Hello,

We make radio-controlled toys and sell them through toy shops. For next year's range we need a remote control flip stunt car, and we expect to build 100,000 a year.

It should race flat, whichever way up it lands, and spin on the spot. On command it changes into a raised climber within 2 seconds, with at least 35 mm clear under its middle. On the flat it should reach 8 km/h.

Laid flat it must fit a box of 320 x 190 x 105 mm, and weigh no more than 750 g with its battery. It uses our present 2.4 GHz handset and our 4.8 V, 600 mAh pack. The pack measures 21.4 x 21.4 x 45.6 mm, has a 50 mm lead with a polarised two-pin plug, and is charged outside the toy. We want 15 minutes of play at an average of 10 W.

Children are rough. Allow for a hand leaning on the roof with 100 N, and for landings on all four wheels at 70 g, which is what our drop rig records on toys of this sort. They will also force anything that moves by hand, and that must not break it. It will be used indoors and on dry paving, with dust and grit but no puddles.

EN 71-1 and EN 62115 apply. The battery door may open only with a tool, and must leave nothing loose.

The factory cost should stay under 9 euros, boxed parts excluded. We have our own toolroom, with die casting, stamping, injection moulding, painting, printing, circuit board and hand assembly lines. Our suppliers turn, forge, extrude, cut gears, bend wire, harden and plate, and stock the usual motors, switches and fasteners.

Please send us a design that we can tool up from.

Kind regards,
Product management, radio-controlled toys

---

**What rough play asks for**

I size the landings and the stance for the full 750 g; the car itself should weigh about 700 g.

- A 70 g landing puts 0.75 × 9.81 × 70 / 4 = 129 N on each wheel.
- A hand pressing 10 mm behind the middle of the roof puts 55 of its 100 N on the rear axle.
- If the car stands on two diagonal wheels, each carries half its weight, 3.7 N, at 65.5 mm from the centreline.

**Changing shape without lifting the load on a motor**

The car is a body between two wheel pods. The question is how the pods move.

| Option | At the brief's limits | Result |
|---|---|---|
| Hinges across the car | The drive must hold 55 N × 45 mm = 2.5 N m under a leaning hand | Too much for a toy gearbox |
| Necks tilted 15° | Axles shift 45 × sin 30° = 22 mm; 35 mm clear | Nothing to spare |
| Necks tilted 28° | Axles shift 45 × sin 56° = 37 mm; 50 mm clear | Chosen |
| Necks tilted 45° | Wheelbase falls to 106 mm, with the seam 97 mm up | Tips easily |

With a tilted neck, half a turn moves the axle out of the body's plane and brings the belly on top. In both end shapes the hand's force lies in the plane of the neck's axis. It bends the neck but does not turn it.

The wheelbase is 196 mm flat and 156 mm raised. Tyres of 52 mm radius stand 12.8 mm proud of the roof, so the car also runs roof down. A 46 mm tyre would need 12% less wheel torque, but would leave only 6.8 mm, and paving asks for more. A run on paving must show whether 12.8 mm is enough.

**Four wheels, four small motors**

One motor on a solid axle in each pod would be cheaper, but could not drive the two sides in opposite directions. Each wheel therefore has its own 130-size motor. Three spur stages, 8:32, 12:32 and 12:32, give 28.4:1. At 15,500 rpm the wheel turns at 545 rpm, which is 10.7 km/h.

With a friction of 0.8 and a 700 g car, a tyre skids at 0.8 × 1.72 N × 52 mm = 72 mN m. In a spin it also scrubs sideways, so its drive needs 98 / √(98² + 65.5²) = 0.83 of that, or 60 mN m. At 85% efficiency the motor must give 2.5 mN m, against about 3 with all four stalled at once, at 1.4 A each. It then draws about 1.2 A, more than the 0.75 A that its resettable fuse holds, and all four together exceed the main fuse's 4 A. The time to a trip must be measured; if it cuts play short, the fuses must hold more.

The wheel's middle lies 13.5 mm beyond the sleeve of its 3 mm half axle. In a landing the axle sees 129 × 13.5 / 2.65 = 660 MPa. Soft wire would bend, so this axle is boron steel, to be hardened to grade 10.9, which yields above 900 MPa.

**Holding a pose, and giving way to a child**

The diagonal stance twists a neck by 3.7 × 65.5 × cos 28° = 0.21 N m. A spur train would need power to hold that. I use two spur stages and a single-start worm, 648:1 in all. The worm's lead angle is 4.9°, so it should hold without power if friction in the greased teeth stays above 0.08, which a trial must show.

Each neck has its own motor, of the same type as the wheels'. One shared motor would need shafts and bevels through the middle of the body. Lifting the car asks at most 3.7 N × 22 mm = 0.08 N m of each neck, well under the rated 0.25 N m. The motor then still runs at about 15,500 rpm, and half a turn takes 180 / 144 = 1.25 s.

A worm also locks against a child's hand, so a face clutch sits between worm wheel and neck. Its spring is pressed 8.7 mm at 4.4 N/mm, giving 38 N on six ridges with 30° flanks. I expect it to slip at 0.3 to 0.4 N m.

A cam ring after the clutch works two limit switches, so a pod that has been forced still stops in the right place. Encoders would cost more. Stops lie 25° past each shape.

**A hollow neck**

The neck is a 12 mm acetal tube in two saddles about 31 mm apart. The leaning hand gives 2,500 N mm / 162 mm³ = 15 MPa at the outer saddle, where the moment peaks. Its square head and tongue are trapped between the pod's shells.

Four motor wires pass through the bore. Travel is limited to 230°, so they never wind up. A soft bellows covers the joint.

**Materials and processes for 100,000 cars**

At this volume and cost, moulded gears beat cut ones, and die-cast pods would add weight. The two pods are identical, one tapping screw serves 32 places, and all six motors are the same type.

| Pieces | Material | Process and what it asks |
|---|---|---|
| Pod and body shells, hatch, rims, glazing, panes, lamps, intakes, gear covers | ABS | Injection moulding; draft and mid-plane seams; slides for the rims |
| Nose trims, dummy dampers | ABS | Injection moulding, then paint |
| Tyres, collars | TPE | Injection moulding; soft enough to strip off a core |
| Pinions, first, axle and twist gears, worms, cam rings, necks | Acetal | Injection moulding; sliding pins for the worm's and neck's bores |
| Lay gears, worm wheels, wheel drivers, twist cases | PA6 | Injection moulding |
| Half axles | 23MnB4 | Headed wire, knurled, hardened, plated |
| Worm shafts | C10C | Headed wire, knurled, plated |
| Clutch springs | Spring steel | Coiled |
| Board | FR4 | Etched and reflowed |

Nylon runs against acetal, except at each wheel motor's pinion, where both gears are acetal and rely on grease. Motors, switches, pins, clips, screws, connectors, LED and pack are bought.

**Power and wiring**

The pack lies in the belly, behind a hatch with a hook and one captive screw. A slide switch cuts everything. The 28 × 46 mm board lies under the roof. All leads reach the board through keyed plugs; the rear twist plug has five ways and the front one six, so the axle units cannot be swapped.

**Building and opening it**

1. Load each twist gearbox with its neck, clutch, worm and motor, and slip on the collar.
2. Lay the drive trains in the lower pod shell, pass the wires through the neck, and close the pod round its head. This axle unit can be run on the bench.
3. Lower both units into the belly, then add the board, plugs and roof.
4. Screw on the wheels and fit the pack.

For service, four screws release the roof. The LED's lead has slack for this.

**Check against the brief**

| Target | Value | Verdict |
|---|---|---|
| Box 320 x 190 x 105 mm | 300 x 167 x 104 mm | Met |
| 750 g | About 700 g, estimated | To be tested |
| 8 km/h | 10.7 km/h | Met |
| Change within 2 s | 1.25 s while lifting the car; from roof down it ends on its belly | Met with the roof up, missed with it down |
| 35 mm under the middle | 50 mm | Met |
| Flat, either way up | 12.8 mm clear with the roof down | Met on smooth floors; paving to be tested |
| Spin on the spot | Torque is enough at 700 g; fuses limit its length | To be tested |
| Pack fits | Bay 22 × 46.2 mm, 0.3 mm above the pack | Size met; the buyer must name the plug's type, to match the socket |
| 2.4 GHz handset | Radio planned for the board; its circuit isn't in the model yet | To be drawn, then tested |
| 15 min at 10 W | 2.88 Wh / 10 W = 17 min nominal | To be tested |
| 100 N on the roof | Short push: neck at 15 MPa. Lasting: about 80 N, estimated | Short push to be tested; lasting load missed |
| 70 g landing | Axle at 660 MPa; plastics unproven, the neck's stress still to be worked out | To be tested |
| Forcing by hand | Clutch slips; at the stops the cam ring's lug takes the load | To be tested |
| Dust and grit | Bellows and guard discs, no true seals | To be tested |
| EN 71-1, EN 62115 | Tool-only hatch, captive screw; the opened hatch itself comes loose | Hatch needs a tether, unless the buyer allows this; rest to be tested |
| 9 euros | Shared motors, screws and pod tools; moulded gears; no encoders | Not costed; parts and labour must be priced before tooling |

The weak spots come from my own choices, and stay open:

- The lower pod shell and the neck limit a lasting load on the roof. Both must be thickened, at some cost in weight, to carry clearly more than 100 / 80 = 1.25 times as much, as the 80 N is an estimate, then tried under a lasting 100 N; the neck's saddles, clutch spring, worm wheel and cam ring must widen with it.
- The worm's 0.2 mm float gives about 1° of play at the neck, and nothing corrects a small error of angle. If the car then stands or steers badly on trial, the float must shrink.
- If the raised car lands upside down, or the flat car changes shape with its roof down, it rests on its belly until the necks turn back. That move needs a trial. I see no cheap way to raise the car from roof down within 2 s, so I ask the buyer: is it enough if it rises only when it starts with the roof up?
- In the raised shape the pods' noses are only about 23 mm off the floor.

The model that follows still has the present necks and lower pod shells. No tool should be cut until the buyer has answered and the thicker ones are drawn in, with the hatch's tether if it is needed.

design.py (build123d, millimetres) builds the pieces and their assembly, and ends with product, the parts list, where each made piece names the folder of its shop programs. Part 1 of 3:

FILE: design.py
"""Radio-controlled twist stunt car: a body between two wheel pods, each of which turns on a tilted neck."""
import math
from bisect import bisect
from functools import cache
from itertools import accumulate

from build123d import *


# ---- Skeleton. Body frame: x forward, y left, z through the roof, origin in the middle of the seam.
WHEELBASE, TRACK = 196, 131
NECK_TILT = 28  # each twist axis rises outward by this angle
PIVOT_X = 53  # where a twist axis crosses the plane of the axles
POD_ARM = WHEELBASE / 2 - PIVOT_X
REAR_TWIST, FRONT_TWIST = 8, 24
HALF_TURN, OVERRUN = 180, 25  # flat to raised, and the travel past either shape up to the stop
DRAFT, RIB_DRAFT, LEAST_DRAFT = 1.0, 0.75, 0.6
PLAY, PRESS = 0.1, 0.08  # gap beside a trapped piece; interference of a press fit, on the diameter

# ---- Screws: one size throughout, in a boss whose spigot locates the other piece.
SCREW_D, SCREW_L, SCREW_HEAD = 2.3, 8, (4.4, 1.9)
PILOT_D, PILOT_DEPTH, CLEAR_D, RECESS_D = 1.8, 7.2, 2.5, 5.0
BOSS_D, COLUMN_D, SPIGOT_D, SPIGOT_H, SEAT = 5.0, 7.6, 4.2, 1.2, 3.0

# ---- Wheel. Own frame: z outward along the axle, origin in the middle of the tyre.
TYRE_R, TYRE_WALL, LUG_H = 52, 1.8, 2.0
CARCASS = (34, 16, 16.8, 2.4)  # radius of the widest place, rise from there to the crown, half width, fullness
LUG_PAIRS = 15
# Lug stations: angle round the section (0 on the side wall, 90 at the crown), lead round the wheel, width, height.
LONG_LUG = [(2, 0, 5.0, 1.4), (16, 0, 5.4, 1.6), (32, 0, 6.0, 1.8), (46, 0.5, 6.6, 2.0), (60, 2.5, 5.8, 2.0), (72, 5.5, 3.0, 2.0)]
SHORT_LUG = [(-6, 0, 3.4, 0.8), (12, 0, 3.8, 1.2), (32, 0, 4.2, 1.7), (46, 0.5, 4.6, 2.0), (58, 2.3, 4.2, 2.0), (68, 4.5, 2.6, 2.0)]
SIDE_PAD = [(-15, 0, 4.6, 0.7), (-7, 0, 4.8, 0.8), (0.5, 0, 4.8, 0.8)]
WIDE_BLOCK = [(75, -1.2, 3.6, 2.0), (82, 0.6, 5.6, 2.0), (89, 2.4, 3.4, 2.0)]
SMALL_BLOCK = [(76, 1.4, 2.6, 2.0), (82, 0, 4.4, 2.0), (88, -1.0, 3.6, 2.0)]
RIM_HALF, RIM_WALL = 13, 1.6
OUTER_FLANGE_R, INNER_FLANGE_R, OUTER_SEAT_R, INNER_SEAT_R, BEAD_W = 20.4, 28.5, 18.8, 26.9, 3.4
SPOKES, SPOKE_FACE, SPOKE_T, HUB_R = 5, 6.5, 2.4, 8
BEAD_STRETCH, BEAD_KEY = 0.975, (3, 0.8)  # the beads are moulded smaller than their seats; two ribs in the outer seat drive the tyre
HEX_AF, HEX_FROM, HEX_TO, HUB_D = 7, -11.5, 2.5, 11.4  # standard 7 mm wheel hexagon, so deep that the steel axle reaches into the hub
SPOKE_WINDOW = (8.6, 12, 1.4)  # radius from, radius to, half width
SPOKE_RIB, SPOKE_RIB_END, SPOKE_RIB_FOOT = 1.4, 19, -5  # two ribs behind each spoke pass its window and meet in its gusset

# ---- Motors and gears. All teeth, journals, thrust faces and the clutch are packed with a grease that plastics bear
MOTOR_D, MOTOR_FLATS, MOTOR_L = 20.1, 15.1, 25  # standard 130 can
MOTOR_BOSS, MOTOR_TAIL, MOTOR_SHAFT = (6.15, 1.7), (10, 2.3), (2, 9.4)
MOTOR_RPM = 15500  # on level ground
TERMINAL = (3.5, 7, 1.8)  # half spacing, distance from the axis, length
MODULE, SHIFT, BACKLASH, WORM_GAP = 0.5, 0.3, 0.05, 0.05
Z_MOTOR, Z_PINION, Z_GEAR, Z_TWIST_GEAR = 8, 12, 32, 36
GEAR_FACE, PINION_L, FIRST_L, LAY_L, AXLE_GEAR_L, GEAR_BOSS = 3, 4.5, 8.1, 8.4, 4.5, 0.4
PINION_BORE, PINION_D = 1.95, 5.2  # the tips of eight teeth are cropped to this diameter
PIN_D, TWIST_PIN_D, AXLE_D, SHAFT_LEAD, RUN = 2, 1.5, 3, 0.3, 0.12  # RUN: clearance of a moulded bore on its steel shaft
WORM_MODULE, WORM_PITCH_D, Z_WHEEL = 0.6, 7, 36
DRIVE_RATIO = Z_GEAR / Z_MOTOR * (Z_GEAR / Z_PINION) ** 2
TWIST_RATIO = Z_GEAR / Z_MOTOR * Z_TWIST_GEAR / Z_MOTOR * Z_WHEEL


def centres(z1, z2):
    """No gap is added: the play of the bores already parts the gears."""
    return MODULE * (z1 + z2) / 2


# ---- Pod. Own frame: x toward the body, y along the axle, origin in the middle of the axle.
POD_WALL = 1.6
# Distance from the middle, nose, back, height, fullness.
HUMP, HUMP_END = [(0, -21.4, 22, 22, 3.2), (11, -21.4, 22.5, 21.5, 3.2), (19, -21.4, 23, 19.4, 3.1), (29, -21.2, 22.5, 15.4, 3)], (26.8, 12)
ARMS = [(0, -17, 15, 13, 2.7), (22, -17.5, 15, 13.2, 2.7), (30, -17.3, 15, 13.2, 2.7), (37, -15.3, 14.4, 13, 2.5), (45, -13.8, 13.8, 13, 2.3)]
LEDGE, LEDGE_H = [(8, 12), (24.8, 12), (24.8, 24), (18.5, 36), (18.5, 39.5), (8, 39.5)], 6.5
SPINE, SPINE_DEPTH = [(4, 17), (28, 12.8), (30.5, 10), (36.8, 10)], 5.3
SPINE_TOP = [(3, 20.5), (8, 22.6), (28.5, 16.6), (31, 18.3), (37, 16.8)]
GUARD_R, GUARD_Y, GUARD_T, SLEEVE_D, SLEEVE_END = 23.5, 42.4, 2.0, 7, 52
SLEEVE_RIB = (1.8, 12.5)  # thickness, and height at the guard
KEEL, KEEL_TOP = [(19.4, 17), (26, 17), (30.4, 12)], 2.3  # a thicker floor where the spine leaves the lower shell
WIRE_COMB = (18.3, 19.5, 1.15, 8.6, 11.4, 14.2)  # x from, x to, half width, and mouth, throat and head of the funnelled slot that keeps the twist off the solder tags
WIRE_GATE = (3, 10.6)  # half width and height of the wires' way through the jaw that backs the neck's head
POD_SCREWS = [(x, y) for x in (-9.3, 9.3) for y in (-36.5, 36.5)]
SPINE_SCREWS = [(25, -6.8), (25, 6.8)]  # their bosses stand in the slots of the neck's tongue
MOTOR_X, LAY_X = centres(Z_MOTOR, Z_GEAR), -centres(Z_PINION, Z_GEAR)
MOTOR_Y, INNER_WALL, OUTER_WALL, CRADLE_Y = 13.65, (13.85, 15.1), (28.4, 29.8), -7
PINION_Y, FIRST_Y, LAY_Y, AXLE_GEAR_Y = 15.5, 15.35, 19.8, 23.7
AXLE_Y, AXLE_L, DRIVE_PIN_L, DRIVER_Y = 14, 46, 16, 52.3
DRIVER_L, DRIVER_HEX_L = TRACK / 2 + HEX_TO - DRIVER_Y, HEX_TO - HEX_FROM + 1
NOSE_FACE, NOSE_R, DISH_R, DISH_DEPTH, TRIM_WALL, TRIM_BACK, NOSE_SEAM = -26, 13.6, 11, 2.2, 1.5, -14, 0.4
NOSE_WING = [(0, -24, 10), (16, -24, 9.5), (25, -24, 8), (33, -20, 6.5)]  # distance from the middle, front, half height
NOSE_RIBS, NOSE_STUD, NOSE_PEG = [(21, -24, 8), (29, -22.8, 7.2)], 23, (10, 3)
DAMPER_L, DAMPER_LIFT, DAMPER_PEGS, DAMPER_PEG_D = 20.5, 0.5, (10.2, 15.4), 2

# ---- Neck and clutch. Own frame: z outward along the twist axis, origin at the pivot.
NECK_D, NECK_TAIL_D, NECK_BORE, NECK_END = 12, 10, (5.2, 6.2), -33.6
NECK_FLAT, NECK_FLATS, CAM_PRESS = 5.2, (45, 135, 225), 0.04  # three flats, at these angles: a cam ring goes on in one position only, and without play
NECK_HEAD = (31.5, 35, 8, -3.6, 14.6)  # in the pod's frame: x from, x to, half width, z from, z to
TONGUE, TONGUE_SPAN, TONGUE_SLOT = [(17.9, 0), (18.1, 9.6, 1), (27.6, 9.5), (29.6, 7.8), (32, 7.8)], (0.05, 3.95), 5.15  # reaches from the head into the pod, past both spine screws
FLANGE_R, OUTER_FLANGE, INNER_FLANGE = 8.5, (1.2, 2.7), (-5, -2.7)
SPRING_OD, SPRING_WIRE, SPRING_COILS, SPRING_FREE = 15, 1.3, 2.5, 18.3
WHEEL_SPAN, WHEEL_TEETH_SPAN, CLUTCH_R, CLUTCH_TEETH, CLUTCH_H, CLUTCH_FLANK = (-21.6, -14.6), (-20.5, -15.5), 8.4, 6, 1.0, 30
CAM_SPAN, CAM_R, LOBE_R, LUG_SPAN, LUG_TOP = (-27, -23.8), 9.2, 10.85, (6.5, 10.6), -20.8
LOBE_RAMP, LOBE_TIP = 45, 0.5  # a pointed lobe closes a switch 5 degrees before the shape, which is the motor's run-on until it is braked to rest
CAM_TURNS = (0, 180)  # rear, front: each lobe starts on the side from which it passes over the top
CLIP_OD, CLIP_T, NECK_SHOULDER = 20, 1.2, -30.6

# ---- Twist gearbox. Own frame: x as the body's, y through the roof, z across toward the gear side.
CASE_WALL, CASE_INNER, CASE_TOP, CHAMBER_R, POCKET_R = 1.5, 7.15, 18.9, 8.9, 9.9
BARREL = [(1.05, 7.8), (-1, 7.8), (-1.2, 10.6), (-12.4, 10.6), (-12.6, 13.4), (-30.4, 13.4), (-30.8, 7.9), (NECK_END, 7)]
BARREL_ROOM = [(2, 6.1), (-2.55, 6.1), (-2.7, 9.1), (-13.9, 9.1), (-14.1, 11.9), (-28.8, 11.9), (-29.1, 6.4), (NECK_SHOULDER - 0.2, 6.4), (NECK_SHOULDER - 0.2, 5.1), (NECK_END - 0.4, 5.1)]
BULKHEAD, BULKHEAD_R, BULKHEAD_FLAT, BULKHEAD_PAD = (38.6, 40.6), 26, 24.4, (21.4, 1.2)
TWIST_MOTOR, TWIST_MOTOR_Z, TWIST_PIN, WORM_SHAFT = (17.5, 10), 7.05, (CASE_INNER, 12), (-10.8, 28)
WORM_FLOAT, BULKHEAD_NOTCH = 0.2, (4, 20.3)  # the notch, half width and height, lets the gears and their cover in
WORM_SPAN, TWIST_PINION_Z, TWIST_LAY_Z, TWIST_GEAR_Z = (-6.8, CASE_INNER - WORM_FLOAT / 2), 9, 8.85, 12.7
COVER_SCREWS = [(14.6, 3.9), (14.6, 16.2)]
LIMIT_BODY, LIMIT_FACE, PLUNGER_D, PLUNGER_OUT, PLUNGER_TRAVEL, LIMIT_PINS = (3.2, 8.6, 4.8), 11.1, 1.6, 1.0, 0.9, 2.6
STOP_R, STOP_DROP = 8.8, 5.6


def by_neck(along, up=0.0):
    """A place in the gearbox's frame, measured along the twist axis and square to it."""
    c, s = math.cos(math.radians(NECK_TILT)), math.sin(math.radians(NECK_TILT))
    return PIVOT_X + along * c - up * s, along * s + up * c


def third_corner(a, b, from_a, from_b):
    """The place at these distances from a and b, on the left of the line from a to b."""
    d = math.dist(a, b)
    turn = math.atan2(b[1] - a[1], b[0] - a[0]) + math.acos((from_a ** 2 + d * d - from_b ** 2) / (2 * from_a * d))
    return a[0] + from_a * math.cos(turn), a[1] + from_a * math.sin(turn)


WORM_AT = by_neck(sum(WHEEL_TEETH_SPAN) / 2, (WORM_MODULE * Z_WHEEL + WORM_PITCH_D) / 2 + WORM_GAP)
TWIST_LAY = third_corner(TWIST_MOTOR, WORM_AT, centres(Z_MOTOR, Z_GEAR), centres(Z_MOTOR, Z_TWIST_GEAR))
CASE_EARS = [(-2.5, 13.4), (-2.5, -13.4), (-33.6, 11.3)]

# ---- Body
BODY_WALL, PANE_T = 1.8, 1.2
# x, half width, height of the roof side, depth of the belly side, fullness above and below.
BODY_SECTIONS = [(-42, 29.5, 30.5, 29, 2.4, 2.3), (-36, 32, 32, 29, 2.7, 2.6), (-27, 34, 33.5, 29, 2.7, 2.9), (-15, 35.7, 35, 29, 2.55, 3), (0, 36, 35.3, 29, 2.5, 3),
                 (15, 35.7, 35.5, 29, 2.6, 3), (27, 34.8, 35, 29, 2.7, 2.9), (36, 33.5, 33, 29, 2.7, 2.7), (42, 31.5, 30.5, 29, 2.5, 2.5)]
ROOF_SECTIONS, ROOF_BASE = [(-32, 12, 35.4), (-26, 13.5, 36.9), (-18, 15.5, 38.4), (-10, 15, 39.2), (1, 13, 39)], 27
TAIL_FLAP, TAIL_HUMP = (-35.5, -31, 6.5, 34.4), (-41, -33, 10.5, 32.6)  # x from, x to, half width, top
WINDSCREEN = [(14, 0, 30), (12.5, 14.5, 6), (0, 18.8, 20), (-7.5, 19.2, 20), (-15.5, 17.8, 0.5), (-8, 12.5, 10), (-1.5, 6.5, 7), (-0.5, 0, 20)]
SIDE_WINDOW, SIDE_SILL = [(-16.5, 20.8, 0.4), (-5, 22.4, 20), (7, 27.6, 6), (9.8, 38), (-6.5, 38), (-10.8, 33, 4), (-11.6, 27.5, 8)], 10
HEADLAMP, HEADLAMP_SILL = [(21.5, 24.4, 3.2), (28.3, 24.4, 3.2), (28.3, 32.8, 3.2), (20.5, 32.8, 3.2)], 14.5
FENDER, PANEL_RISE = [(-6, 20.4, 0.3), (15, 16.6, 2), (20.6, 21, 3), (19, 27.8, 1.5), (8.6, 26.6, 2)], 0.8
COWL = [(20, 0, 30), (18, 14.6, 1.5), (15, 14.6, 0.8), (15.8, 0, 30)]
BONNET, BONNET_WING = [(32.5, 0, 6), (30, 8.5, 1), (37.5, 7, 1), (37.8, 0, 30)], [(29.8, 11.5, 0.6), (31.5, 19.5, 1), (37, 19, 1), (37.3, 10.2, 0.6)]
# The crease over each rear flank: x, and y and z of its foot, its edge and its head.
HAUNCH = [(-35, (28.4, 17), (25.6, 23), (22, 25)), (-31, (30.4, 16), (28.5, 22.6), (24.6, 25.4)), (-26, (32.1, 14.5), (30.5, 21), (26.6, 24.3)), (-20, (33.9, 11), (33.2, 17), (30, 21)),
          (-14, (35.1, 6.6), (34.8, 12.6), (32.7, 16.6)), (-7, (35.5, 2), (35.2, 7), (34.3, 11))]
PANEL_LINE, LINE_W, LINE_DEPTH = [[(-27.6, 13.5), (-28.4, 18)], [(-22.4, 21.5), (-21.6, 28.8)], [(-33, 13), (-37.5, 17.5)]], 1.3, 0.6
SILL_LINE = [(-21.6, 28.2), (-10.5, 27.7), (-10.5, 28.6), (-21.6, 29.1)]  # runs on from the panel line to the side window
GLAZING, GLAZING_SILL = [(16, 20.5, 2), (29.5, 22.5, 1), (29.5, 38), (-12.2, 38), (-12.2, 27.8), (-14.5, 25.3), (-18.5, 25.2, 1)], 8
GLAZING_PEGS, GLAZING_PEG_D = [(-14, -6), (-14, 6)], 2.5
BELLY_WINDOW, BELLY_SILL = [(-12.5, 29.8, 0.6), (5.5, 30.6, 2), (8.5, 38), (-6, 38), (-10.8, 33.6, 4)], -8.5
LAMP_SIZE, LAMP_WAIST, ROOF_LAMP, BELLY_LAMP = (8.2, 7.4, 9.6), 3.4, (-28.5, 21.6, 25.9), (26.2, 23.6, -20)
INTAKE_X, INTAKE_R, INTAKE_BORE, INTAKE_FACE, INTAKE_DISC = -30.5, 10.5, 6.2, 36, (7.2, 33.2, 1.2)
FIN, FIN_Y, PILLAR = [(16.5, 0), (33, 0), (32.5, -9, 2), (25.5, -14, 3), (24, -26, 2), (18.5, -26, 2)], (32.6, 36.2), (19.5, 33, 16)
BODY_SCREWS = [(x, s * y) for x, y in ((-16.8, 29.8), (34, 26.8)) for s in (-1, 1)]
LED_AT, LED_D, LED_H, LED_DISH = (24.5, 0, 32), 3, 5.2, (5, 9, 34.5)
BODY_END, END_RING_R = 44, 26.8
GROOVE_R, RIB_RELIEF = 27.2, (19.5, 17.4)  # floor of a bulkhead's groove; half width and height of the notch that clears the gear chamber
COLLAR_RIBS, COLLAR_PITCH, COLLAR_R, COLLAR_ROOT, COLLAR_WALL, COLLAR_LIP = 4, 4, 25.5, 23.4, 1.3, (40.8, 42.1, 24.7)
PACK, PACK_Z = (21.4, 45.6, 21.4), -27.4  # four standard AAA cells, two by two, with tabs and sleeve
BAY, BAY_ROOF, BAY_RIM, BAY_WALL = (11, 23.1), -5.7, -27.7, 1.5
TROUGH = (19, 22.1, -21.5)  # x to, half length and roof of the trough beside the pack, which takes its lead and a fingertip
WELL, SOCKET_AT = (18.8, 8, 21.8, -12.4), (15.6, 15, -16.4)  # x to, y from, y to and roof of the well in which the pack's socket hangs; the socket's mouth
SOCKET, PACK_PLUG_L, PACK_PITCH = (5.6, 7, 9), 6, 2.5
HATCH, HATCH_T, HATCH_SCREW = (-12.6, 20.6, 24.6), 1.6, (-17, 0)  # x from, x to, half length
HATCH_HOOK, HOOK_Z = (4.5, 22.6, 1.4), BAY_RIM + BAY_WALL + PLAY  # half width, tip, thickness and underside of the hook opposite the screw
HATCH_TAB, CUP_D, CUP_TOP, CUP_SEAT = 4.4, 7.6, -26, -27.2  # the screw's head lies sunk in a cup
# A standard M2.5 captive screw: its thread can't pass back through the hatch's hole, and runs in an ISO 4032 nut
CAPTIVE, CAPTIVE_HEAD, WAIST, CAPTIVE_HOLE, NUT, NUT_Z = (2.5, 8, 0.45), (5, 2.1), (1.8, 4.5), 2, (5, 2), -22.2
NUT_LIP = (3.4, 7.4, 0.8)  # bore, outside and thickness of the boss's rim, heat-staked over the nut so that the screw can't push it into the body
SWITCH_AT, SWITCH_BODY, SLIDER, SLIDER_TRAVEL = (-18.4, -12, -24.6), (6.7, 12.7, 6.4), 3.9, 2.2  # standard SS-12D10
SWITCH_PINS, SWITCH_DISH = (4.7, 3), (7.6, 11.6, -26)  # pitch and length of the pins; the dish that keeps the knob under the skin
BOARD, BOARD_R, BOARD_Z, BOARD_POSTS = (28, 46, 1.2), 2, 23.2, [(0, -19.6), (0, 19.6)]
BOARD_HOLE, BOARD_PEG, BOARD_PEG_D = 2.7, (5.6, 19.6), 2  # the peg lets the board lie one way only
# Standard side-entry headers, JST PH and Molex Nano-Fit: step from way to way, x of the pins, and from there the header's back, its mouth and the plug's end; width over the outer pins
PH, NANO_FIT, HEADER_H, WAY_H, LATCH_H = (-2, 3.45, -1.35, 6.25, 8.25, 3.9), (2.5, 2.4, 0.9, 10.4, 17.5, 3.5), 4.8, 2.5, 6.9
# They stand on top of the board, in a row that faces each gearbox: end (0 rear, 1 front), kind, z of the middle in that gearbox's frame, and the net of each way from way 1 on.
# Harness and board both follow this list. The rear switches share their return, so the twist plugs differ and the axle units can't change places
HEADERS = {"rear pod": (0, PH, 10, "RL_A RL_B RR_A RR_B"), "front pod": (1, PH, 11, "FR_A FR_B FL_A FL_B"),
           "rear twist": (0, PH, -9, "RT_A RT_B R_FLAT GND R_RAISED"), "front twist": (1, PH, -9, "FT_A FT_B F_RAISED GND F_FLAT GND"),
           "power": (0, NANO_FIT, 1, "ON GND"), "LED": (1, PH, 2, "LED GND")}
LED_LOOP = [(20, 10), (-2, 10), (-2, -11), (16, -11)]  # slack: the roof lifts off before its LED is unplugged
WIRE_D, POWER_WIRE_D, WIRE_BEND, WIRE_LANE, WIRE_PITCH = 1.0, 1.3, 3.2, 15.2, 1.1  # the wires lie side by side on a gearbox, from this x on


# ---- Lofted skins
def section(x, y0, y1, z0, z1, n, mid, slope, side):
    """The outline across X at x: y0 to y1 wide at height mid, z0 to z1 high. n: 2 an ellipse, 3 full, 6 nearly square; (above, below) if they differ. Both halves lean in from mid by slope, the draft."""
    y, half, edges = (y0 + y1) / 2, (y1 - y0) / 2, []
    for high, power in zip((z1 - mid, z0 - mid), n if isinstance(n, tuple) else (n, n)):
        if abs(high) < 1e-6:
            edges.append(Edge.make_line((x, y1, mid), (x, y0, mid)))
            continue
        lean = min(slope * abs(high), 0.6 * half)
        turns = [k * math.pi / 400 for k in range(401)]
        rise = [abs(math.sin(t)) ** (2 / power) if 0 < k < 400 else 0 for k, t in enumerate(turns)]
        fine = [Vector(x, y + (half - lean * r) * math.copysign(abs(math.cos(t)) ** (2 / power), math.cos(t)), mid + high * r) for t, r in zip(turns, rise)]
        run = [0, *accumulate((b - a).length for a, b in zip(fine, fine[1:]))]
        spots = [(bisect(run, s := run[-1] * k / 12) - 1, s) for k in range(1, 12)]
        points = [fine[0], *(fine[i] + (fine[i + 1] - fine[i]) * ((s - run[i]) / (run[i + 1] - run[i])) for i, s in spots), fine[-1]]
        ways = [Vector(0, -lean, way * high).normalized() * (run[-1] / 12) for way in (1, -1)]
        edges.append(Edge.make_spline(points, ways, parameters=list(range(13)), scale=False))
    return Wire([edges[side < 0], Edge.make_line((x, y0, mid), (x, y1, mid))] if side else edges)


def rounded(s, depth, how):
    """Rows that close the end s over depth: a "dome", a barrel about "y" or "z" (which narrows at its tip, for draft), or "flat" with an edge of that radius."""
    x, y0, y1, z0, z1, n, mid = s
    y, out = (y0 + y1) / 2, []
    for f in (0.12, 0.2, 0.3, 0.4, 0.5, 0.6, 0.7, 0.8, 0.87, 0.93, 0.97, 0.99, 1):
        fy, fz = {"dome": (f, f), "y": (1, f), "z": (f, 1 - (1 - f) ** 4 * 1.3), "flat": (1, 1)}[how]
        edge = abs(depth) * (1 - f) * (how == "flat")
        out.append((x + depth * (1 - math.sqrt(1 - f * f)), y + (y0 - y) * fy + edge, y + (y1 - y) * fy - edge, mid + (z0 - mid) * fz + edge, mid + (z1 - mid) * fz - edge, n, mid))
    return out


def even(rows):
    """Rows at even steps, on curves that pass through the given ones and never overshoot them: a loft through uneven sections bulges."""
    flat = [(*r[:5], *(r[5] if isinstance(r[5], tuple) else (r[5], r[5])), r[6]) for r in rows]
    steps = [math.hypot(b[0] - a[0], max(abs(v - u) for u, v in zip(a[1:5], b[1:5]))) for a, b in zip(flat, flat[1:])]
    rates = [[(v - u) / h for u, v in zip(a, b)] for a, b, h in zip(flat, flat[1:], steps)]
    slopes = [rates[0], *([2 * p * q / (p + q) if p * q > 0 else 0 for p, q in zip(a, b)] for a, b in zip(rates, rates[1:])), rates[-1]]
    out, count = [], min(max(round(sum(steps) / 15), 20), 40)
    for i in range(count):
        s, k = i * sum(steps) / (count - 1), 0
        while k < len(steps) - 1 and s > steps[k]:
            s, k = s - steps[k], k + 1
        t, h = s / steps[k], steps[k]
        r = [(1 + 2 * t) * (1 - t) ** 2 * a + t * (1 - t) ** 2 * h * p + t * t * (3 - 2 * t) * b + t * t * (t - 1) * h * q for a, b, p, q in zip(flat[k], flat[k + 1], slopes[k], slopes[k + 1])]
        out.append((*r[:5], (r[5], r[6]), r[7]))
    return out


def laid(rows, wall, start, end, past):
    rows = [(*r[:5], r[5] if len(r) > 5 else 2.5, r[6] if len(r) > 6 else (r[3] + r[4]) / 2) for r in rows]
    if wall:
        slope = lambda k, i: (rows[min(k + 1, len(rows) - 1)][i] - rows[max(k - 1, 0)][i]) / (rows[min(k + 1, len(rows) - 1)][0] - rows[max(k - 1, 0)][0])
        rows = [(r[0], *(r[i] + wall * math.hypot(1, slope(k, i)) * (1 if i % 2 else -1) for i in range(1, 5)), *r[5:]) for k, r in enumerate(rows)]
    for way, how in ((1, start), (-1, end)):
        first, rest = (rows[0], rows[1:]) if way > 0 else (rows[-1], rows[-2::-1])
        first = (first[0] + way * (wall if how else -past * bool(wall)), *first[1:])
        rows = ((rounded(first, way * max(how[0] - wall, 1), how[1]) if how else [first]) + rest)[::way]
    return even(rows)


def body(rows, wall=0.0, start=None, end=None, side=0, past=1.0, draft=1.5, at=Plane.XY):
    """A smooth solid along X through rows (x, y0, y1, z0, z1, n, mid); n and mid may be left off; mid = z0 (a flat bottom) is for solid bodies with square or dome ends only.
    start, end: (depth, "dome", "y", "z" or "flat") closes that end inside the first or last x, round or with an edge radius, and the next row lies further in than depth; None cuts it square and leaves it open.
    With wall: the room inside, which runs past an open end. side: 1 or -1 gives only what lies above or below mid; a room then reaches 1 past it, so that a half shell is the one less the other. at: where X, Y and Z lie."""
    rows = [(*r[:6], r[6] - side * bool(wall)) for r in laid(rows, wall, start, end, past)]
    near = [(rows[max(k - 1, 0)], rows[min(k + 1, len(rows) - 1)]) for k in range(len(rows))]
    steep = [min(math.hypot(1, max(abs(b[1] - a[1]), abs(b[2] - a[2])) / (b[0] - a[0])), 4) for a, b in near]
    return Solid.make_loft([at * section(*r, math.tan(math.radians(draft)) * s, side) for r, s in zip(rows, steep)])


# ---- Drafted features
def rect(x0, x1, y0, y1, r=0.0):
    return [(x0, y0, r), (x1, y0, r), (x1, y1, r), (x0, y1, r)]


def centred(at, size, r=0.0):
    return rect(at[0] - size[0] / 2, at[0] + size[0] / 2, at[1] - size[1] / 2, at[1] + size[1] / 2, r)


def mirrored(points):
    return [(p[0], -p[1], *p[2:]) for p in points]


def both_sides(half):
    """A closed outline from its half on the +y side."""
    return [*half, *(p for p in mirrored(half)[::-1] if p[1])]


def outline(points, z=0.0, grow=0.0):
    """A closed wire at height z through corners (x, y, radius), moved outward by grow."""
    spots = [Vector(p[0], p[1], z) for p in points]
    hand = math.copysign(1, sum(a.cross(b).Z for a, b in zip(spots, spots[1:] + spots[:1])))
    corners = []
    for k, spot in enumerate(spots):
        u, v = (spot - spots[k - 1]).normalized(), (spots[(k + 1) % len(spots)] - spot).normalized()
        turn = math.atan2(u.cross(v).Z, u.dot(v))
        spot += Vector(u.Y + v.Y, -u.X - v.X) * (hand * grow / (1 + u.dot(v)))
        r = points[k][2] if len(points[k]) > 2 else 0
        r = r and max(r + grow * hand * math.copysign(1, turn), 0.2)
        reach = r * math.tan(abs(turn) / 2)
        corners.append((spot - u * reach, spot + (v - u).normalized() * (r / math.cos(turn / 2) - r), spot + v * reach, r))
    edges = []
    for (a, mid, b, r), following in zip(corners, corners[1:] + corners[:1]):
        edges += ([Edge.make_three_point_arc(a, mid, b)] if r else []) + [Edge.make_line(b, following[0])]
    return Wire(edges)


def prism(points, z0, z1, draft=DRAFT, grow=0.0):
    """The outline at z0, narrowing by the draft on its way to z1."""
    return Solid.make_loft([outline(points, z0, grow), outline(points, z1, grow - abs(z1 - z0) * math.tan(math.radians(draft)))], ruled=True)


def post(x, y, d, z0, z1, draft=RIB_DRAFT):
    """A round post or hole, d across at z0, narrowing by the draft on its way to z1."""
    h, base = abs(z1 - z0), Plane((x, y, z0), z_dir=(0, 0, z1 - z0))
    return Solid.make_cone(d / 2, d / 2 - h * math.tan(math.radians(draft)), h, base) if draft else Solid.make_cylinder(d / 2, h, base)


def rod(d, a, b):
    way = Vector(b) - Vector(a)
    return Solid.make_cylinder(d / 2, way.length, Plane(a, z_dir=way))


def turned(profile, place=Location()):
    """A solid of revolution about the z of place, from corners (radius, z, corner radius)."""
    return Solid.revolve(Plane.XZ * Face(outline(profile)), 360, Axis.Z).moved(place)


def hull(circles):
    """The corners of a band stretched round circles (x, y, r), given counter-clockwise."""
    normals = [math.atan2(b[1] - a[1], b[0] - a[0]) - math.acos((a[2] - b[2]) / math.dist(a[:2], b[:2])) for a, b in zip(circles, circles[1:] + circles[:1])]
    corners = []
    for (x, y, r), before, after in zip(circles, normals[-1:] + normals[:-1], normals):
        half = (after - before) % math.tau / 2
        corners.append((x + r / math.cos(half) * math.cos(before + half), y + r / math.cos(half) * math.sin(before + half), r))
    return corners


def beside(side, reach=200):
    """All that lies above (1) or below (-1) the seam."""
    return Solid.make_box(2 * reach, 2 * reach, reach, Plane((-reach, -reach, min(side, 0) * reach)))


def joined(solids):
    return solids[0].fuse(*solids[1:]) if len(solids) > 1 else solids[0]


def clipped(solids, by):
    return [s for solid in solids for s in (solid & by).solids()]


def pilot(x, y, z0, z1):
    """The cored hole for a thread-forming screw that enters at z0."""
    return post(x, y, PILOT_D + PLAY, z0, z1, 0.6)


def screw_boss(x, y, side, depth, cored, draft=-RIB_DRAFT):
    """What is added and what is cut on the side of a seam that takes the thread."""
    return [post(x, y, BOSS_D, 0, side * depth, draft), post(x, y, SPIGOT_D, 0, -side * (SPIGOT_H - PLAY), 5)], [pilot(x, y, -side * SPIGOT_H, side * cored)]


def screw_column(x, y, side, depth):
    """What is added and what is cut on the side of a seam that takes the head."""
    return ([post(x, y, COLUMN_D, 0, side * depth, -RIB_DRAFT)],
            [post(x, y, SPIGOT_D + PLAY, 0, side * SPIGOT_H, 3), post(x, y, CLEAR_D, 0, side * SEAT, 0), post(x, y, RECESS_D, side * SEAT, side * (depth + 9), -RIB_DRAFT)])


def gathered(features):
    return [s for f in features for s in f[0]], [s for f in features for s in f[1]]


def teeth(module, count, shift=0.0, backlash=BACKLASH):
    """The outline of a 20 degree involute gear, with a tooth on +x."""
    pitch, pressure = module * count / 2, math.radians(20)
    base, root, tip = pitch * math.cos(pressure), pitch + module * (shift - 1.25), pitch + module * (shift + 1)
    involute = lambda r: math.tan(math.acos(base / r)) - math.acos(base / r)
    half = lambda r: (module * (math.pi / 2 + 2 * shift * math.tan(pressure)) - backlash) / (2 * pitch) + involute(pitch) - involute(max(r, base))
    at = lambda r, a: Vector(r * math.cos(a), r * math.sin(a))
    radii = (root, (max(root, base) + tip) / 2 - module / 5, tip)
    flanks = [[at(r, k * math.tau / count + way * half(r)) for r in radii[::-way]] for k in range(count) for way in (-1, 1)]
    return Face(Wire([e for f, g in zip(flanks, flanks[1:] + flanks[:1]) for e in (Edge.make_three_point_arc(*f), Edge.make_line(f[-1], g[0]))]))


UP = (Align.CENTER, Align.CENTER, Align.MIN)
ACROSS = Plane(origin=(0, 0, 0), x_dir=(1, 0, 0), z_dir=(0, 1, 0)).location  # z along +y
ALONG = Plane.YZ.location  # z along +x
ENDS = [Location(), Rot(0, 0, 180)]


# ---- Wheels
def on_carcass(angle, lift=0.0):
    """Radius and z of the tyre's section at this angle round it, lifted off the carcass."""
    middle, rise, half, n = CARCASS

    def spot(a):
        c, s = math.cos(math.radians(a)), math.sin(math.radians(a))
        reach = (abs(c / half) ** n + abs(s / rise) ** n) ** (-1 / n)
        return Vector(middle + reach * s, reach * c)

    way = (spot(angle + 1) - spot(angle - 1)).normalized()
    lifted = spot(angle) + Vector(-way.Y, way.X) * lift
    return lifted.X, lifted.Y


def lug(stations):
    sections = []
    for angle, lead, width, height in stations:
        (r0, z0), (r1, z1) = on_carcass(angle, -0.8), on_carcass(angle, height)
        foot, top = width / 2 + 0.3, width / 2 - 0.3
        sections.append(Wire.make_polygon([(r0, -foot, z0), (r0, foot, z0), (r1, top, z1), (r1, -top, z1)]).rotate(Axis.Z, lead))
    return Solid.make_loft(sections)


def tyre_skin(lift):
    """The section from the outer bead over the crown to the inner bead."""
    outer = [(OUTER_FLANGE_R + PLAY, RIM_HALF + lift), (25, 15.4 + lift)]
    return [*outer, *(on_carcass(a, lift) for a in (0, 20, 40, 55, 70, 90, 110, 125, 140, 160, 178)), (INNER_FLANGE_R + PLAY - lift / 3, -14.9 - lift)]


def bead_keys(z0, z1):
    (width, high), r = BEAD_KEY, OUTER_SEAT_R
    return [prism([(-width / 2 - 0.3, r - 1), (width / 2 + 0.3, r - 1), (width / 2, r + high - 0.1), (-width / 2, r + high - 0.1)], z0, z1, 0).moved(end) for end in ENDS]


@cache
def make_tyre():
    flange = RIM_HALF - RIM_WALL - PLAY
    outside, inside = tyre_skin(0), tyre_skin(-TYRE_WALL)[1:]
    outer_seat, inner_seat = OUTER_SEAT_R * BEAD_STRETCH, INNER_SEAT_R * BEAD_STRETCH
    pitch = 360 / LUG_PAIRS
    with BuildPart() as tyre:
        with BuildSketch(Plane.XZ):
            with BuildLine():
                Spline(*outside)
                Polyline(outside[-1], (outside[-1][0], -flange), (inner_seat, -flange), (inner_seat, BEAD_W - flange), (inner_seat + 2, BEAD_W - flange), (inside[-1][0] + 0.9, -flange), inside[-2])
                Spline(*inside[-2::-1])
                Polyline(inside[0], (outer_seat + 4, flange + 0.4), (outer_seat + 2, flange - BEAD_W), (outer_seat, flange - BEAD_W), (outer_seat, flange), (outside[0][0], flange), outside[0])
            make_face()
        revolve(axis=Axis.Z)
        add(bead_keys(0, RIM_HALF), mode=Mode.SUBTRACT)
        tread = [lug(s).rotate(Axis.Z, pitch * share) for s, share in ((LONG_LUG, 0), (SHORT_LUG, 0.5), (WIDE_BLOCK, 0.5), (SMALL_BLOCK, 0))]
        inboard = [s.mirror(Plane.XY).rotate(Axis.Z, pitch / 4) for s in (*tread, lug([(a * 0.6, *rest) for a, *rest in SIDE_PAD]))]
        with PolarLocations(0, LUG_PAIRS, start_angle=pitch / 8):
            add([*tread, lug(SIDE_PAD), *inboard], clean=False)
    return tyre.part


def rim_barrel():
    """The corners of the rim's barrel: its outside from the inner flange to the outer one, and its bore back."""
    flange = RIM_HALF - RIM_WALL
    bead = flange - BEAD_W - 2 * PLAY
    outside = [(INNER_FLANGE_R, -RIM_HALF, 0.5), (INNER_FLANGE_R, -flange), (INNER_SEAT_R, -flange), (INNER_SEAT_R, -bead), (INNER_SEAT_R + 0.8, -bead), (INNER_SEAT_R + 0.8, 1.2 - bead),
               (OUTER_SEAT_R + 0.8, 4), (OUTER_SEAT_R + 0.8, bead), (OUTER_SEAT_R, bead), (OUTER_SEAT_R, flange), (OUTER_FLANGE_R, flange), (OUTER_FLANGE_R, RIM_HALF, 0.6)]
    return outside, [(17.4, RIM_HALF, 0.8), (16.6, SPOKE_FACE), (16.6, SPOKE_FACE - SPOKE_T), (25.2, -bead + 0.6), (25.4, -RIM_HALF, 0.5)]


@cache
def make_rim():
    back = SPOKE_FACE - SPOKE_T
    outside, inside = rim_barrel()
    web = [(13, back + 0.5), (17.3, back + 0.5), (26, inside[3][1]), (26, 1.5 - RIM_HALF), (23.6, 1.5 - RIM_HALF), (13, back - 2)]
    gusset = prism(rect(12.5, 27, -0.8, 0.8), back + 1, -RIM_HALF, RIB_DRAFT) & prism(web, -1, 1, 0).moved(Plane.XZ.location)
    r0, r1, half = SPOKE_WINDOW
    gap, root = half + 0.2, HUB_D / 2 - 1.5
    ribs = prism(both_sides([(root, gap + SPOKE_RIB), (r1 + 0.4, gap + SPOKE_RIB), (SPOKE_RIB_END, 0.5)]), back + 0.5, SPOKE_RIB_FOOT, RIB_DRAFT)
    ribs -= prism(both_sides([(root - 1, gap), (r1 + 0.2, gap), (r1 + 3.2, 0.5)]), back + 0.5, SPOKE_RIB_FOOT - 1, -RIB_DRAFT)
    gusset -= prism(rect(r1, r1 + 3.4, -1, 1), back + 1, SPOKE_RIB_FOOT, 0)
    with BuildPart() as rim:
        add([turned(outside + inside), *bead_keys(SPOKE_FACE, RIM_HALF - 1)])
        with BuildSketch(Plane.XY.offset(back)):
            Circle(HUB_R)
            with PolarLocations(0, SPOKES):
                Polygon((5, -4.6), (17.2, -2.3), (17.2, 2.3), (5, 4.6), align=None)
            with PolarLocations((r0 + r1) / 2, SPOKES):
                Rectangle(r1 - r0, 2 * half, mode=Mode.SUBTRACT)
        extrude(amount=SPOKE_T)
        add(post(0, 0, HUB_D, back, HEX_FROM, DRAFT))
        add(post(0, 0, RECESS_D + 2.6, SPOKE_FACE, SPOKE_FACE + 0.8, 15))
        with PolarLocations(0, SPOKES):  # ribs and a gusset behind each spoke
            add(ribs + gusset)
        with PolarLocations(5.9, SPOKES, start_angle=180 / SPOKES):  # dummy wheel nuts
            add(post(0, 0, 1.8, SPOKE_FACE, SPOKE_FACE + 0.7, 8))
        with BuildSketch(Plane.XY.offset(HEX_TO)):
            RegularPolygon(HEX_AF / 2, 6, major_radius=False)
        extrude(amount=HEX_FROM - HEX_TO, taper=-LEAST_DRAFT, mode=Mode.SUBTRACT)
        add([post(0, 0, CLEAR_D, HEX_TO, back, 0), post(0, 0, RECESS_D - 0.2, back, RIM_HALF, -DRAFT)], mode=Mode.SUBTRACT)
    return rim.part


@cache
def make_wheel_driver():
    length, grip, hex_l = DRIVER_L, AXLE_Y + AXLE_L - DRIVER_Y, DRIVER_HEX_L
    with BuildPart() as driver:
        with BuildSketch(Plane.XY.offset(length)):
            RegularPolygon((HEX_AF - 0.06) / 2, 6, major_radius=False)
        extrude(amount=-hex_l, taper=-LEAST_DRAFT)
        chamfer(driver.edges().group_by(Axis.Z)[-1], 0.4)
        add(post(0, 0, HEX_AF - 0.2, length - hex_l, 0, DRAFT))
        add([bore(AXLE_D - PRESS, 0, grip), post(0, 0, PILOT_D, length, length - PILOT_DEPTH + 0.2, 0)], mode=Mode.SUBTRACT)
    return driver.part


# ---- Drive trains
def bore(d, z0, z1, lead=0.3):
    """A bore with a lead-in at z0."""
    return turned([(0, z0), (d / 2 + lead, z0), (d / 2, z0 + lead), (d / 2, z1), (0, z1)])


def steel_shaft(d, length, lead=SHAFT_LEAD):
    with BuildPart() as shaft:
        Cylinder(d / 2, length, align=UP)
        chamfer(shaft.edges().filter_by(GeomType.CIRCLE), lead)
    return shaft.part


def make_half_axle():
    return steel_shaft(AXLE_D, AXLE_L)


def make_worm_shaft():
    return steel_shaft(AXLE_D, WORM_SHAFT[1])


@cache
def make_pinion():
    with BuildPart() as pinion:
        extrude(teeth(MODULE, Z_MOTOR, SHIFT), PINION_L, dir=(0, 0, 1))
        Cylinder(PINION_D / 2, PINION_L, align=UP, mode=Mode.INTERSECT)
        add(bore(PINION_BORE, 0, PINION_L, 0.1), mode=Mode.SUBTRACT)
    return pinion.part


def compound_gear(count, length, shaft, hub):
    """A wheel and the pinion of the next stage, with this count of teeth, in one piece that runs free on its shaft."""
    with BuildPart() as gear:
        extrude(Plane.XY.offset(GEAR_BOSS + GEAR_FACE) * teeth(MODULE, count, SHIFT), length - GEAR_FACE - 2 * GEAR_BOSS + 0.2, dir=(0, 0, 1))
        if count == Z_MOTOR:
            Cylinder(PINION_D / 2, length, align=UP, mode=Mode.INTERSECT)
        extrude(Plane.XY.offset(GEAR_BOSS) * teeth(MODULE, Z_GEAR, -SHIFT), GEAR_FACE, dir=(0, 0, 1))
        Cylinder(shaft / 2 + hub, length, align=UP)
        Cylinder(shaft / 2 + 0.95, GEAR_BOSS, align=UP)
        add(bore(shaft + RUN, 0, length, 0.2), mode=Mode.SUBTRACT)
    return gear.part


@cache
def make_first_gear():
    return compound_gear(Z_PINION, FIRST_L, AXLE_D, 0.95)


@cache
def make_lay_gear():
    return compound_gear(Z_PINION, LAY_L, PIN_D, 0.95)


@cache
def make_twist_lay_gear():
    return compound_gear(Z_MOTOR, LAY_L, TWIST_PIN_D, 0.7)


def shaft_gear(count):
    """A wheel with a web, pressed on the knurl of a 3 mm shaft."""
    rim = MODULE * count / 2 - 2
    with BuildPart() as gear:
        Cylinder(AXLE_D / 2 + 1.5, AXLE_GEAR_L, align=UP)
        extrude(Plane.XY.offset(GEAR_BOSS) * teeth(MODULE, count, -SHIFT), AXLE_GEAR_L - 2 * GEAR_BOSS, dir=(0, 0, 1))
        add([turned([(3.1, z), (rim, z), (rim + 0.2, face), (3, face)]) for z, face in ((1.4, GEAR_BOSS), (AXLE_GEAR_L - 1.4, AXLE_GEAR_L - GEAR_BOSS))], mode=Mode.SUBTRACT)
        add(bore(AXLE_D - PRESS, 0, AXLE_GEAR_L), mode=Mode.SUBTRACT)
    return gear.part


@cache
def make_axle_gear():
    return shaft_gear(Z_GEAR)


@cache
def make_twist_gear():
    return shaft_gear(Z_TWIST_GEAR)


def motor_room(z0, z1, gap, draft=0.0):
    """The room of a 130 can, two flats and two arcs, with a gap all round."""
    return post(0, 0, MOTOR_D + 2 * gap, z0, z1, draft) & prism(rect(-MOTOR_FLATS / 2, MOTOR_FLATS / 2, -MOTOR_D, MOTOR_D), z0, z1, draft, gap)


def make_motor_can():
    with BuildPart() as can:
        with BuildSketch():
            Circle(MOTOR_D / 2)
            Rectangle(MOTOR_FLATS, MOTOR_D, mode=Mode.INTERSECT)
        extrude(amount=-MOTOR_L)
        add([post(0, 0, MOTOR_BOSS[0], 0, MOTOR_BOSS[1], 0), post(0, 0, MOTOR_TAIL[0], -MOTOR_L, -MOTOR_L - MOTOR_TAIL[1], 0)])
        with Locations(*[(s * TERMINAL[0], TERMINAL[1], -MOTOR_L - TERMINAL[2]) for s in (-1, 1)]):
            Box(1.5, 0.4, TERMINAL[2], align=UP)
        add([post(0, 0, MOTOR_SHAFT[0] + 0.06, -MOTOR_L - 1, MOTOR_BOSS[1], 0), post(0, 0, 13, -19.1, -2.9, 0)], mode=Mode.SUBTRACT)
    return can.part


def make_motor_rotor():
    with BuildPart() as rotor:
        add([post(0, 0, MOTOR_SHAFT[0], -MOTOR_L - 0.8, MOTOR_SHAFT[1], 0), post(0, 0, 12.4, -19, -3, 0)])
    return rotor.part


def make_screw():
    across, high = SCREW_HEAD
    with BuildPart() as screw:
        add(turned([(0, -SCREW_L), (0.2, -SCREW_L), (SCREW_D / 2, 0.8 * SCREW_D - SCREW_L), (SCREW_D / 2, 0), (across / 2, 0), (across / 2, high, 0.9), (0, high)]))
        with Locations((0, 0, high)):
            for turn in (0, 90):
                Box(2.4, 0.5, 2, rotation=(0, 0, turn), mode=Mode.SUBTRACT)
    return screw.part


# ---- Pods
POD_PLANE = Plane(origin=(0, 0, 0), x_dir=(0, -1, 0), z_dir=(0, 0, 1))
NECK_IN_POD = Plane(origin=(POD_ARM, 0, 0), x_dir=(0, 1, 0), z_dir=(-math.cos(math.radians(NECK_TILT)), 0, math.sin(math.radians(NECK_TILT)))).location


def across_pod(sections):
    return [(-s[0], *s[1:]) for s in sections[:0:-1]] + sections


@cache
def pod_skins(inset=0.0, side=0):
    """The hump over the motors, and the arms that run through it to the wheels."""
    hump, arms = ([(y, nose, back, -high, high, n, 0) for y, nose, back, high, n in across_pod(sections)] for sections in (HUMP, ARMS))
    skins = []
    for rows, (half, lean) in ((hump, HUMP_END), (arms, (GUARD_Y + 1.4, DRAFT))):
        half, lean = half - inset, 25 * math.tan(math.radians(lean))
        ends = prism(both_sides([(-25, half - lean), (0, half), (25, half - lean)]), -30, 30, 0).moved(Rot(0, 90, 0))
        skins.append(body(rows, inset, side=side, past=0, at=POD_PLANE) & ends)
    return skins


@cache
def pod_bulk(side, inset=0.0):
    """Half a pod as one solid: hump and arms, the ledges behind the arms, and the spine that holds the neck."""
    start = -side * 0.5 * bool(inset)
    ledges = [prism(points, start, side * (LEDGE_H - inset), 8 if side > 0 else 18, -inset) for points in (LEDGE, mirrored(LEDGE))]
    if side < 0:
        spine = prism(both_sides(SPINE), start, inset - SPINE_DEPTH, 2, -inset)
    else:
        profile = [(SPINE_TOP[0][0], -5), *SPINE_TOP, (42, SPINE_TOP[-1][1] - 1), (42, -5)]
        shoulders = both_sides([(-5, 20), (13, 20), (24.5, 2)])
        spine = prism(both_sides(SPINE), start, 23, 2, -inset) & prism(profile, -20, 20, 0, -inset).moved(Plane.XZ.location)
        spine &= prism([(y, z) for z, y in shoulders], 0, 45, 0, -inset).moved(ALONG)
    return joined([*pod_skins(inset, side), *ledges, spine])


def pod_screws(side):
    heads, threads = (POD_SCREWS, SPINE_SCREWS) if side > 0 else (SPINE_SCREWS, POD_SCREWS)
    return gathered([screw_column(*p, side, 22) for p in heads] + [screw_boss(*p, side, 22, 12.5 if side > 0 else 6.5) for p in threads])


def saddle(d, x, y0, y1):
    return rod(d, (x, y0, 0), (x, y1, 0))


def pod_saddles(side, grow=0.0):
    """All that passes the seam: the seats of motors, pins and axles, the nose trim's pegs, and the neck with the pocket for its head."""
    seats = [(MOTOR_BOSS[0] + PLAY, MOTOR_X, MOTOR_Y - 1, PINION_Y), (PIN_D + 0.05, LAY_X, MOTOR_Y - 0.5, AXLE_Y + DRIVE_PIN_L + PLAY),
             (AXLE_D + RUN, 0, MOTOR_Y - 0.5, SLEEVE_END + 1), (AXLE_D + 1, 0, GUARD_Y + GUARD_T, SLEEVE_END - 4)]
    pegs = [rod(NOSE_PEG[1] + 0.05 + 2 * grow, (NOSE_FACE, y, 0), (-MOTOR_X - 8, y, 0)) for y in (-NOSE_PEG[0], NOSE_PEG[0])]
    x0, x1, half, low, high = NECK_HEAD
    pocket = prism(rect(x0, x1, -half, half), high + PLAY if side > 0 else low - PLAY, 0, -RIB_DRAFT, PLAY / 2)
    notch = prism(rect(x1 - 1, x1 + 4, -NECK_D / 2, NECK_D / 2), side * grow + (12.4 if side > 0 else -2.9), 0, -DRAFT, 0.2 + grow)
    return [*(saddle(d + 2 * grow, *span).moved(end) for d, *span in seats for end in ENDS), *pegs, pocket, notch]

@cache
def pod_shell(side):
    """Half a pod. Its cross walls are the gear case: motors, pins and axles lie in saddles at the seam."""
    deep = side * 24
    rib = lambda x0, x1, y0, y1: prism(rect(x0, x1, y0, y1), 0, deep, -RIB_DRAFT)
    walls = [rib(-24, 23.5, *INNER_WALL), rib(-24, 24, *OUTER_WALL), rib(LAY_X - 1.8, LAY_X + 1.8, INNER_WALL[1] - 0.5, LAY_Y - 0.15),
             rib(LAY_X - 1.8, LAY_X + 1.8, OUTER_WALL[1] - 0.5, OUTER_WALL[1] + 1.6)]
    cradle = rib(-0.5, 23.4, CRADLE_Y - 0.7, CRADLE_Y + 0.7).cut(motor_room(-12, 0, PLAY).moved(Pos(MOTOR_X, 0, 0) * ACROSS), prism(rect(MOTOR_X - 4.6, MOTOR_X + 4.6, -12, 0), 0, deep))
    bulkhead = rib(-0.5, 23.4, -CRADLE_Y - 0.7, 0.7 - CRADLE_Y) - motor_room(0, 12, PLAY).moved(Pos(MOTOR_X, 0, 0) * ACROSS)
    keel = prism(both_sides(KEEL), -KEEL_TOP, -18, -RIB_DRAFT)
    guard = saddle(2 * GUARD_R, 0, GUARD_Y - 1, GUARD_Y + 3) & prism(rect(-30, 30, GUARD_Y, GUARD_Y + GUARD_T), 0, side * (GUARD_R + 1), RIB_DRAFT)
    gussets = [prism([(s * 13.5, GUARD_Y - 7), (s * 22.5, GUARD_Y + 0.5), (s * 13.5, GUARD_Y + 0.5)], 0, side * 1.2, 3) for s in (-1, 1)]
    sleeve = saddle(SLEEVE_D, 0, GUARD_Y + 1, SLEEVE_END) & beside(side)
    thick, high = SLEEVE_RIB
    brace = prism([(GUARD_Y + 1, 0), (SLEEVE_END - 0.3, 0), (SLEEVE_END - 0.3, side * 3.8), (GUARD_Y + 1, side * (high + 1))], -2, 2, 0).moved(ALONG)
    brace &= prism(rect(-thick / 2, thick / 2, GUARD_Y, SLEEVE_END + 1), 0, deep, RIB_DRAFT)
    x0, x1, slot, mouth, throat, head = WIRE_COMB
    funnel = [(slot, head), (slot + 0.05, throat), (slot + 0.05 + throat - mouth + 1, mouth - 1)]
    comb = prism(rect(x0, x1, CRADLE_Y, -CRADLE_Y), mouth, 24, -RIB_DRAFT) - prism([*funnel, *((-y, z) for y, z in funnel[::-1])], x0 - 1, x1 + 1, 0).moved(ALONG)
    gate = prism(rect(NECK_HEAD[0] - 3, NECK_HEAD[0] + 1, -WIRE_GATE[0], WIRE_GATE[0]), WIRE_GATE[1], 0, -RIB_DRAFT)
    jaw = rib(NECK_HEAD[0] - 1.7, NECK_HEAD[0], -11, 11) - gate
    bosses, holes = pod_screws(side)
    in_wall = pod_bulk(side, POD_WALL / 2) & beside(side)
    with BuildPart() as shell:
        add(pod_bulk(side))
        add([s.moved(end) for s in (guard, sleeve, brace, *gussets) for end in ENDS])
        add(pod_bulk(side, POD_WALL), mode=Mode.SUBTRACT)
        add(clipped([*(s.moved(end) for s in (*walls, *cradle.solids(), *bulkhead.solids()) for end in ENDS), jaw, comb if side > 0 else keel], in_wall))
        if side > 0:
            pocket = prism(both_sides(TONGUE), TONGUE_SPAN[1] + PLAY / 2, -1, -RIB_DRAFT, PLAY)
            add([pocket, pocket.moved(Pos(-1, 0, 0))], mode=Mode.SUBTRACT)
        add([s for boss in bosses for s in (clipped([boss], in_wall) if side * boss.center().Z > 0 else [boss])])
        add([*pod_saddles(side), *holes], mode=Mode.SUBTRACT)
        if side > 0:
            add([post(x, 0, DAMPER_PEG_D + PLAY, 14.5, 25, 0) for x in DAMPER_PEGS], mode=Mode.SUBTRACT)
    return shell.part


def make_pod_upper():
    return pod_shell(1)


def make_pod_lower():
    return pod_shell(-1)


@cache
def nose_bulk(inset=0.0):
    """The nose trim as one solid: a dished ring between two wings."""
    back = -12 + inset
    dish = [(0, NOSE_FACE + DISH_DEPTH + inset), (DISH_R - 3.5, NOSE_FACE + DISH_DEPTH + inset - 0.4)]
    lip = [(NOSE_R - inset, NOSE_FACE + DISH_DEPTH + inset - 0.6)] if inset else [(DISH_R, NOSE_FACE, 0.8), (NOSE_R, NOSE_FACE, 0.8)]
    ring = turned([*dish, *lip, (NOSE_R + 0.4 - inset, back), (0, back)], ALONG)
    rows = [(y, front, 2 * back - front + 2, -high, high, 3.2, 0) for y, front, high in across_pod(NOSE_WING)]
    return joined([ring, body(rows, inset, past=-TRIM_WALL, at=POD_PLANE)])


def under_trim():
    """All that lies under the seam face of half a nose trim; the face rises toward the nose, for draft."""
    rise = (NOSE_SEAM - PLAY) / 2 / (TRIM_BACK - NOSE_FACE)
    return prism([(TRIM_BACK, -40), (TRIM_BACK, PLAY / 2), (TRIM_BACK - 40, PLAY / 2 + 40 * rise), (TRIM_BACK - 40, -40)], -60, 60, 0).moved(Plane.XZ.location)


@cache
def make_nose_trim():
    """Half the silver nose. Each shell carries its own half, so the pod opens at its seam."""
    with BuildPart() as trim:
        add(nose_bulk())
        for y, front, high in NOSE_RIBS:  # raised bands round the wings
            band = [(-12, -high - 1.4), (-12, high + 1.4), (front + 0.8, high + 1.1, 4), (front - 0.6, 0, 20), (front + 0.8, -high - 1.1, 4)]
            sides = [(-12, -1.4), (-12, 1.4), (NOSE_FACE, 1.1), (NOSE_FACE, -1.1)]
            add([(prism(band, -2, 2, 0).moved(ACROSS) & prism(sides, -15, 15, 0)).moved(Pos(0, s * y, 0)) for s in (-1, 1)])
        add([post(s * NOSE_STUD, 0, 5.5, -23, -25.6, 14).moved(ALONG) for s in (-1, 1)])
        add(nose_bulk(TRIM_WALL), mode=Mode.SUBTRACT)
        add(pod_skins(-0.05), mode=Mode.SUBTRACT)
        add(Solid.make_box(20, 100, 60, Plane((TRIM_BACK, -50, -30))), mode=Mode.SUBTRACT)
        add([post(s * NOSE_PEG[0], 0, NOSE_PEG[1], NOSE_FACE + DISH_DEPTH, -19.6, 0).moved(ALONG) for s in (-1, 1)])
        add(under_trim(), mode=Mode.SUBTRACT)
    return trim.part


@cache
def make_damper():
    """A dummy shock absorber that lies on the slope of the spine."""
    (x0, z0), (x1, z1) = SPINE_TOP[1:3]
    slope = Plane((x0, 0, z0), x_dir=(0, 1, 0), z_dir=(x1 - x0, 0, z1 - z0)).location
    with BuildPart() as damper:
        add(turned([(0, 0), (1.8, 0, 0.8), (1.8, 7.4), (2.2, 7.8), (2.2, 9), (1.1, 9.8), (1.1, DAMPER_L, 0.6), (0, DAMPER_L)], slope * Pos(0, DAMPER_LIFT, 0)))
        add(Solid.make_box(6, 3, DAMPER_L + 2, Plane((-3, -3, -1))).moved(slope), mode=Mode.SUBTRACT)
        for x in DAMPER_PEGS:
            seat = z0 + (x - x0) * (z1 - z0) / (x1 - x0)
            add(post(x, 0, DAMPER_PEG_D, seat + 0.8, seat - 2.6, 0))
    return damper.part

# ---- Twist joints. Each has its own motor: spur, spur and worm stage, then a face clutch on the neck.
NECK_IN_CASE = Plane(origin=(PIVOT_X, 0, 0), x_dir=(0, 0, 1), z_dir=(math.cos(math.radians(NECK_TILT)), math.sin(math.radians(NECK_TILT)), 0)).location
LIMIT_AT = Pos(*by_neck(sum(CAM_SPAN) / 2), 0) * Rot(0, 0, NECK_TILT)


def neck_bore():
    return post(0, 0, NECK_BORE[1], NECK_END - 1, 19, math.degrees(math.atan((NECK_BORE[1] - NECK_BORE[0]) / 2 / (20 - NECK_END))))


def neck_key(z0, z1, turn=0, press=0.0):
    """The length of the neck that carries the cam ring: round, with three flats."""
    with BuildPart() as key:
        with BuildSketch(Plane.XY.offset(z0)):
            Circle((NECK_D - press) / 2)
            with Locations(*[Rot(0, 0, angle + turn) * Pos(NECK_FLAT - press / 2, 0) for angle in NECK_FLATS]):
                Rectangle(NECK_D, NECK_D, align=(Align.MIN, Align.CENTER), mode=Mode.SUBTRACT)
        extrude(amount=z1 - z0)
    return key.part


def tongue_slots(z0, z1):
    """They open sideways, the way the neck leaves its mould."""
    (x, y), r, reach = SPINE_SCREWS[1], TONGUE_SLOT / 2, 8
    mouth = r + reach * math.tan(math.radians(DRAFT))
    slot = [(x - mouth, y + reach - r), (x - r, y - r, r - 0.1), (x + r, y - r, r - 0.1), (x + mouth, y + reach - r)]
    return [prism(side, z0, z1, 0) for side in (slot, mirrored(slot))]


@cache
def make_neck():
    x0, x1, half, low, high = NECK_HEAD
    r, tail, groove, key_end = NECK_D / 2, NECK_TAIL_D / 2, CAM_SPAN[0] - 0.05, WHEEL_SPAN[0] - 0.1
    flange = lambda z0, z1: [(r, z0), (FLANGE_R, z0 + 0.05), (FLANGE_R, z1 - 0.05), (r, z1)]
    in_pod = NECK_IN_POD.inverse()
    slab = joined([prism(rect(0, x1, *TONGUE_SPAN), 0, s * 2 * half, LEAST_DRAFT) for s in (-1, 1)]).moved(Plane.XZ.location)
    tongue = (slab & prism(both_sides(TONGUE), low, high, 0)).cut(*tongue_slots(low, high))
    with BuildPart() as neck:
        add(turned([(0, NECK_END), (tail - 0.4, NECK_END), (tail, NECK_END + 0.4), (tail, NECK_SHOULDER), (r - 0.4, NECK_SHOULDER), (r, NECK_SHOULDER + 0.4), (r, groove - CLIP_T - 0.05),
                    (tail, groove - CLIP_T - 0.05), (tail, groove), (r, groove), *flange(*INNER_FLANGE), *flange(*OUTER_FLANGE), (r, 18), (0, 18)]))
        add(Solid.make_box(20, 30, 40, Plane((x0 - 19, -15, -10))).moved(in_pod), mode=Mode.SUBTRACT)
        add([prism(rect(x0, x1, low, high, 0.5), 0, s * half, RIB_DRAFT).moved(in_pod * Plane.XZ.location) for s in (-1, 1)])
        add(tongue.moved(in_pod))
        add(post(0, 0, 2 * NECK_D, NECK_END, key_end, 0) - neck_key(NECK_END, key_end), mode=Mode.SUBTRACT)
        add(neck_bore(), mode=Mode.SUBTRACT)
    return neck.part
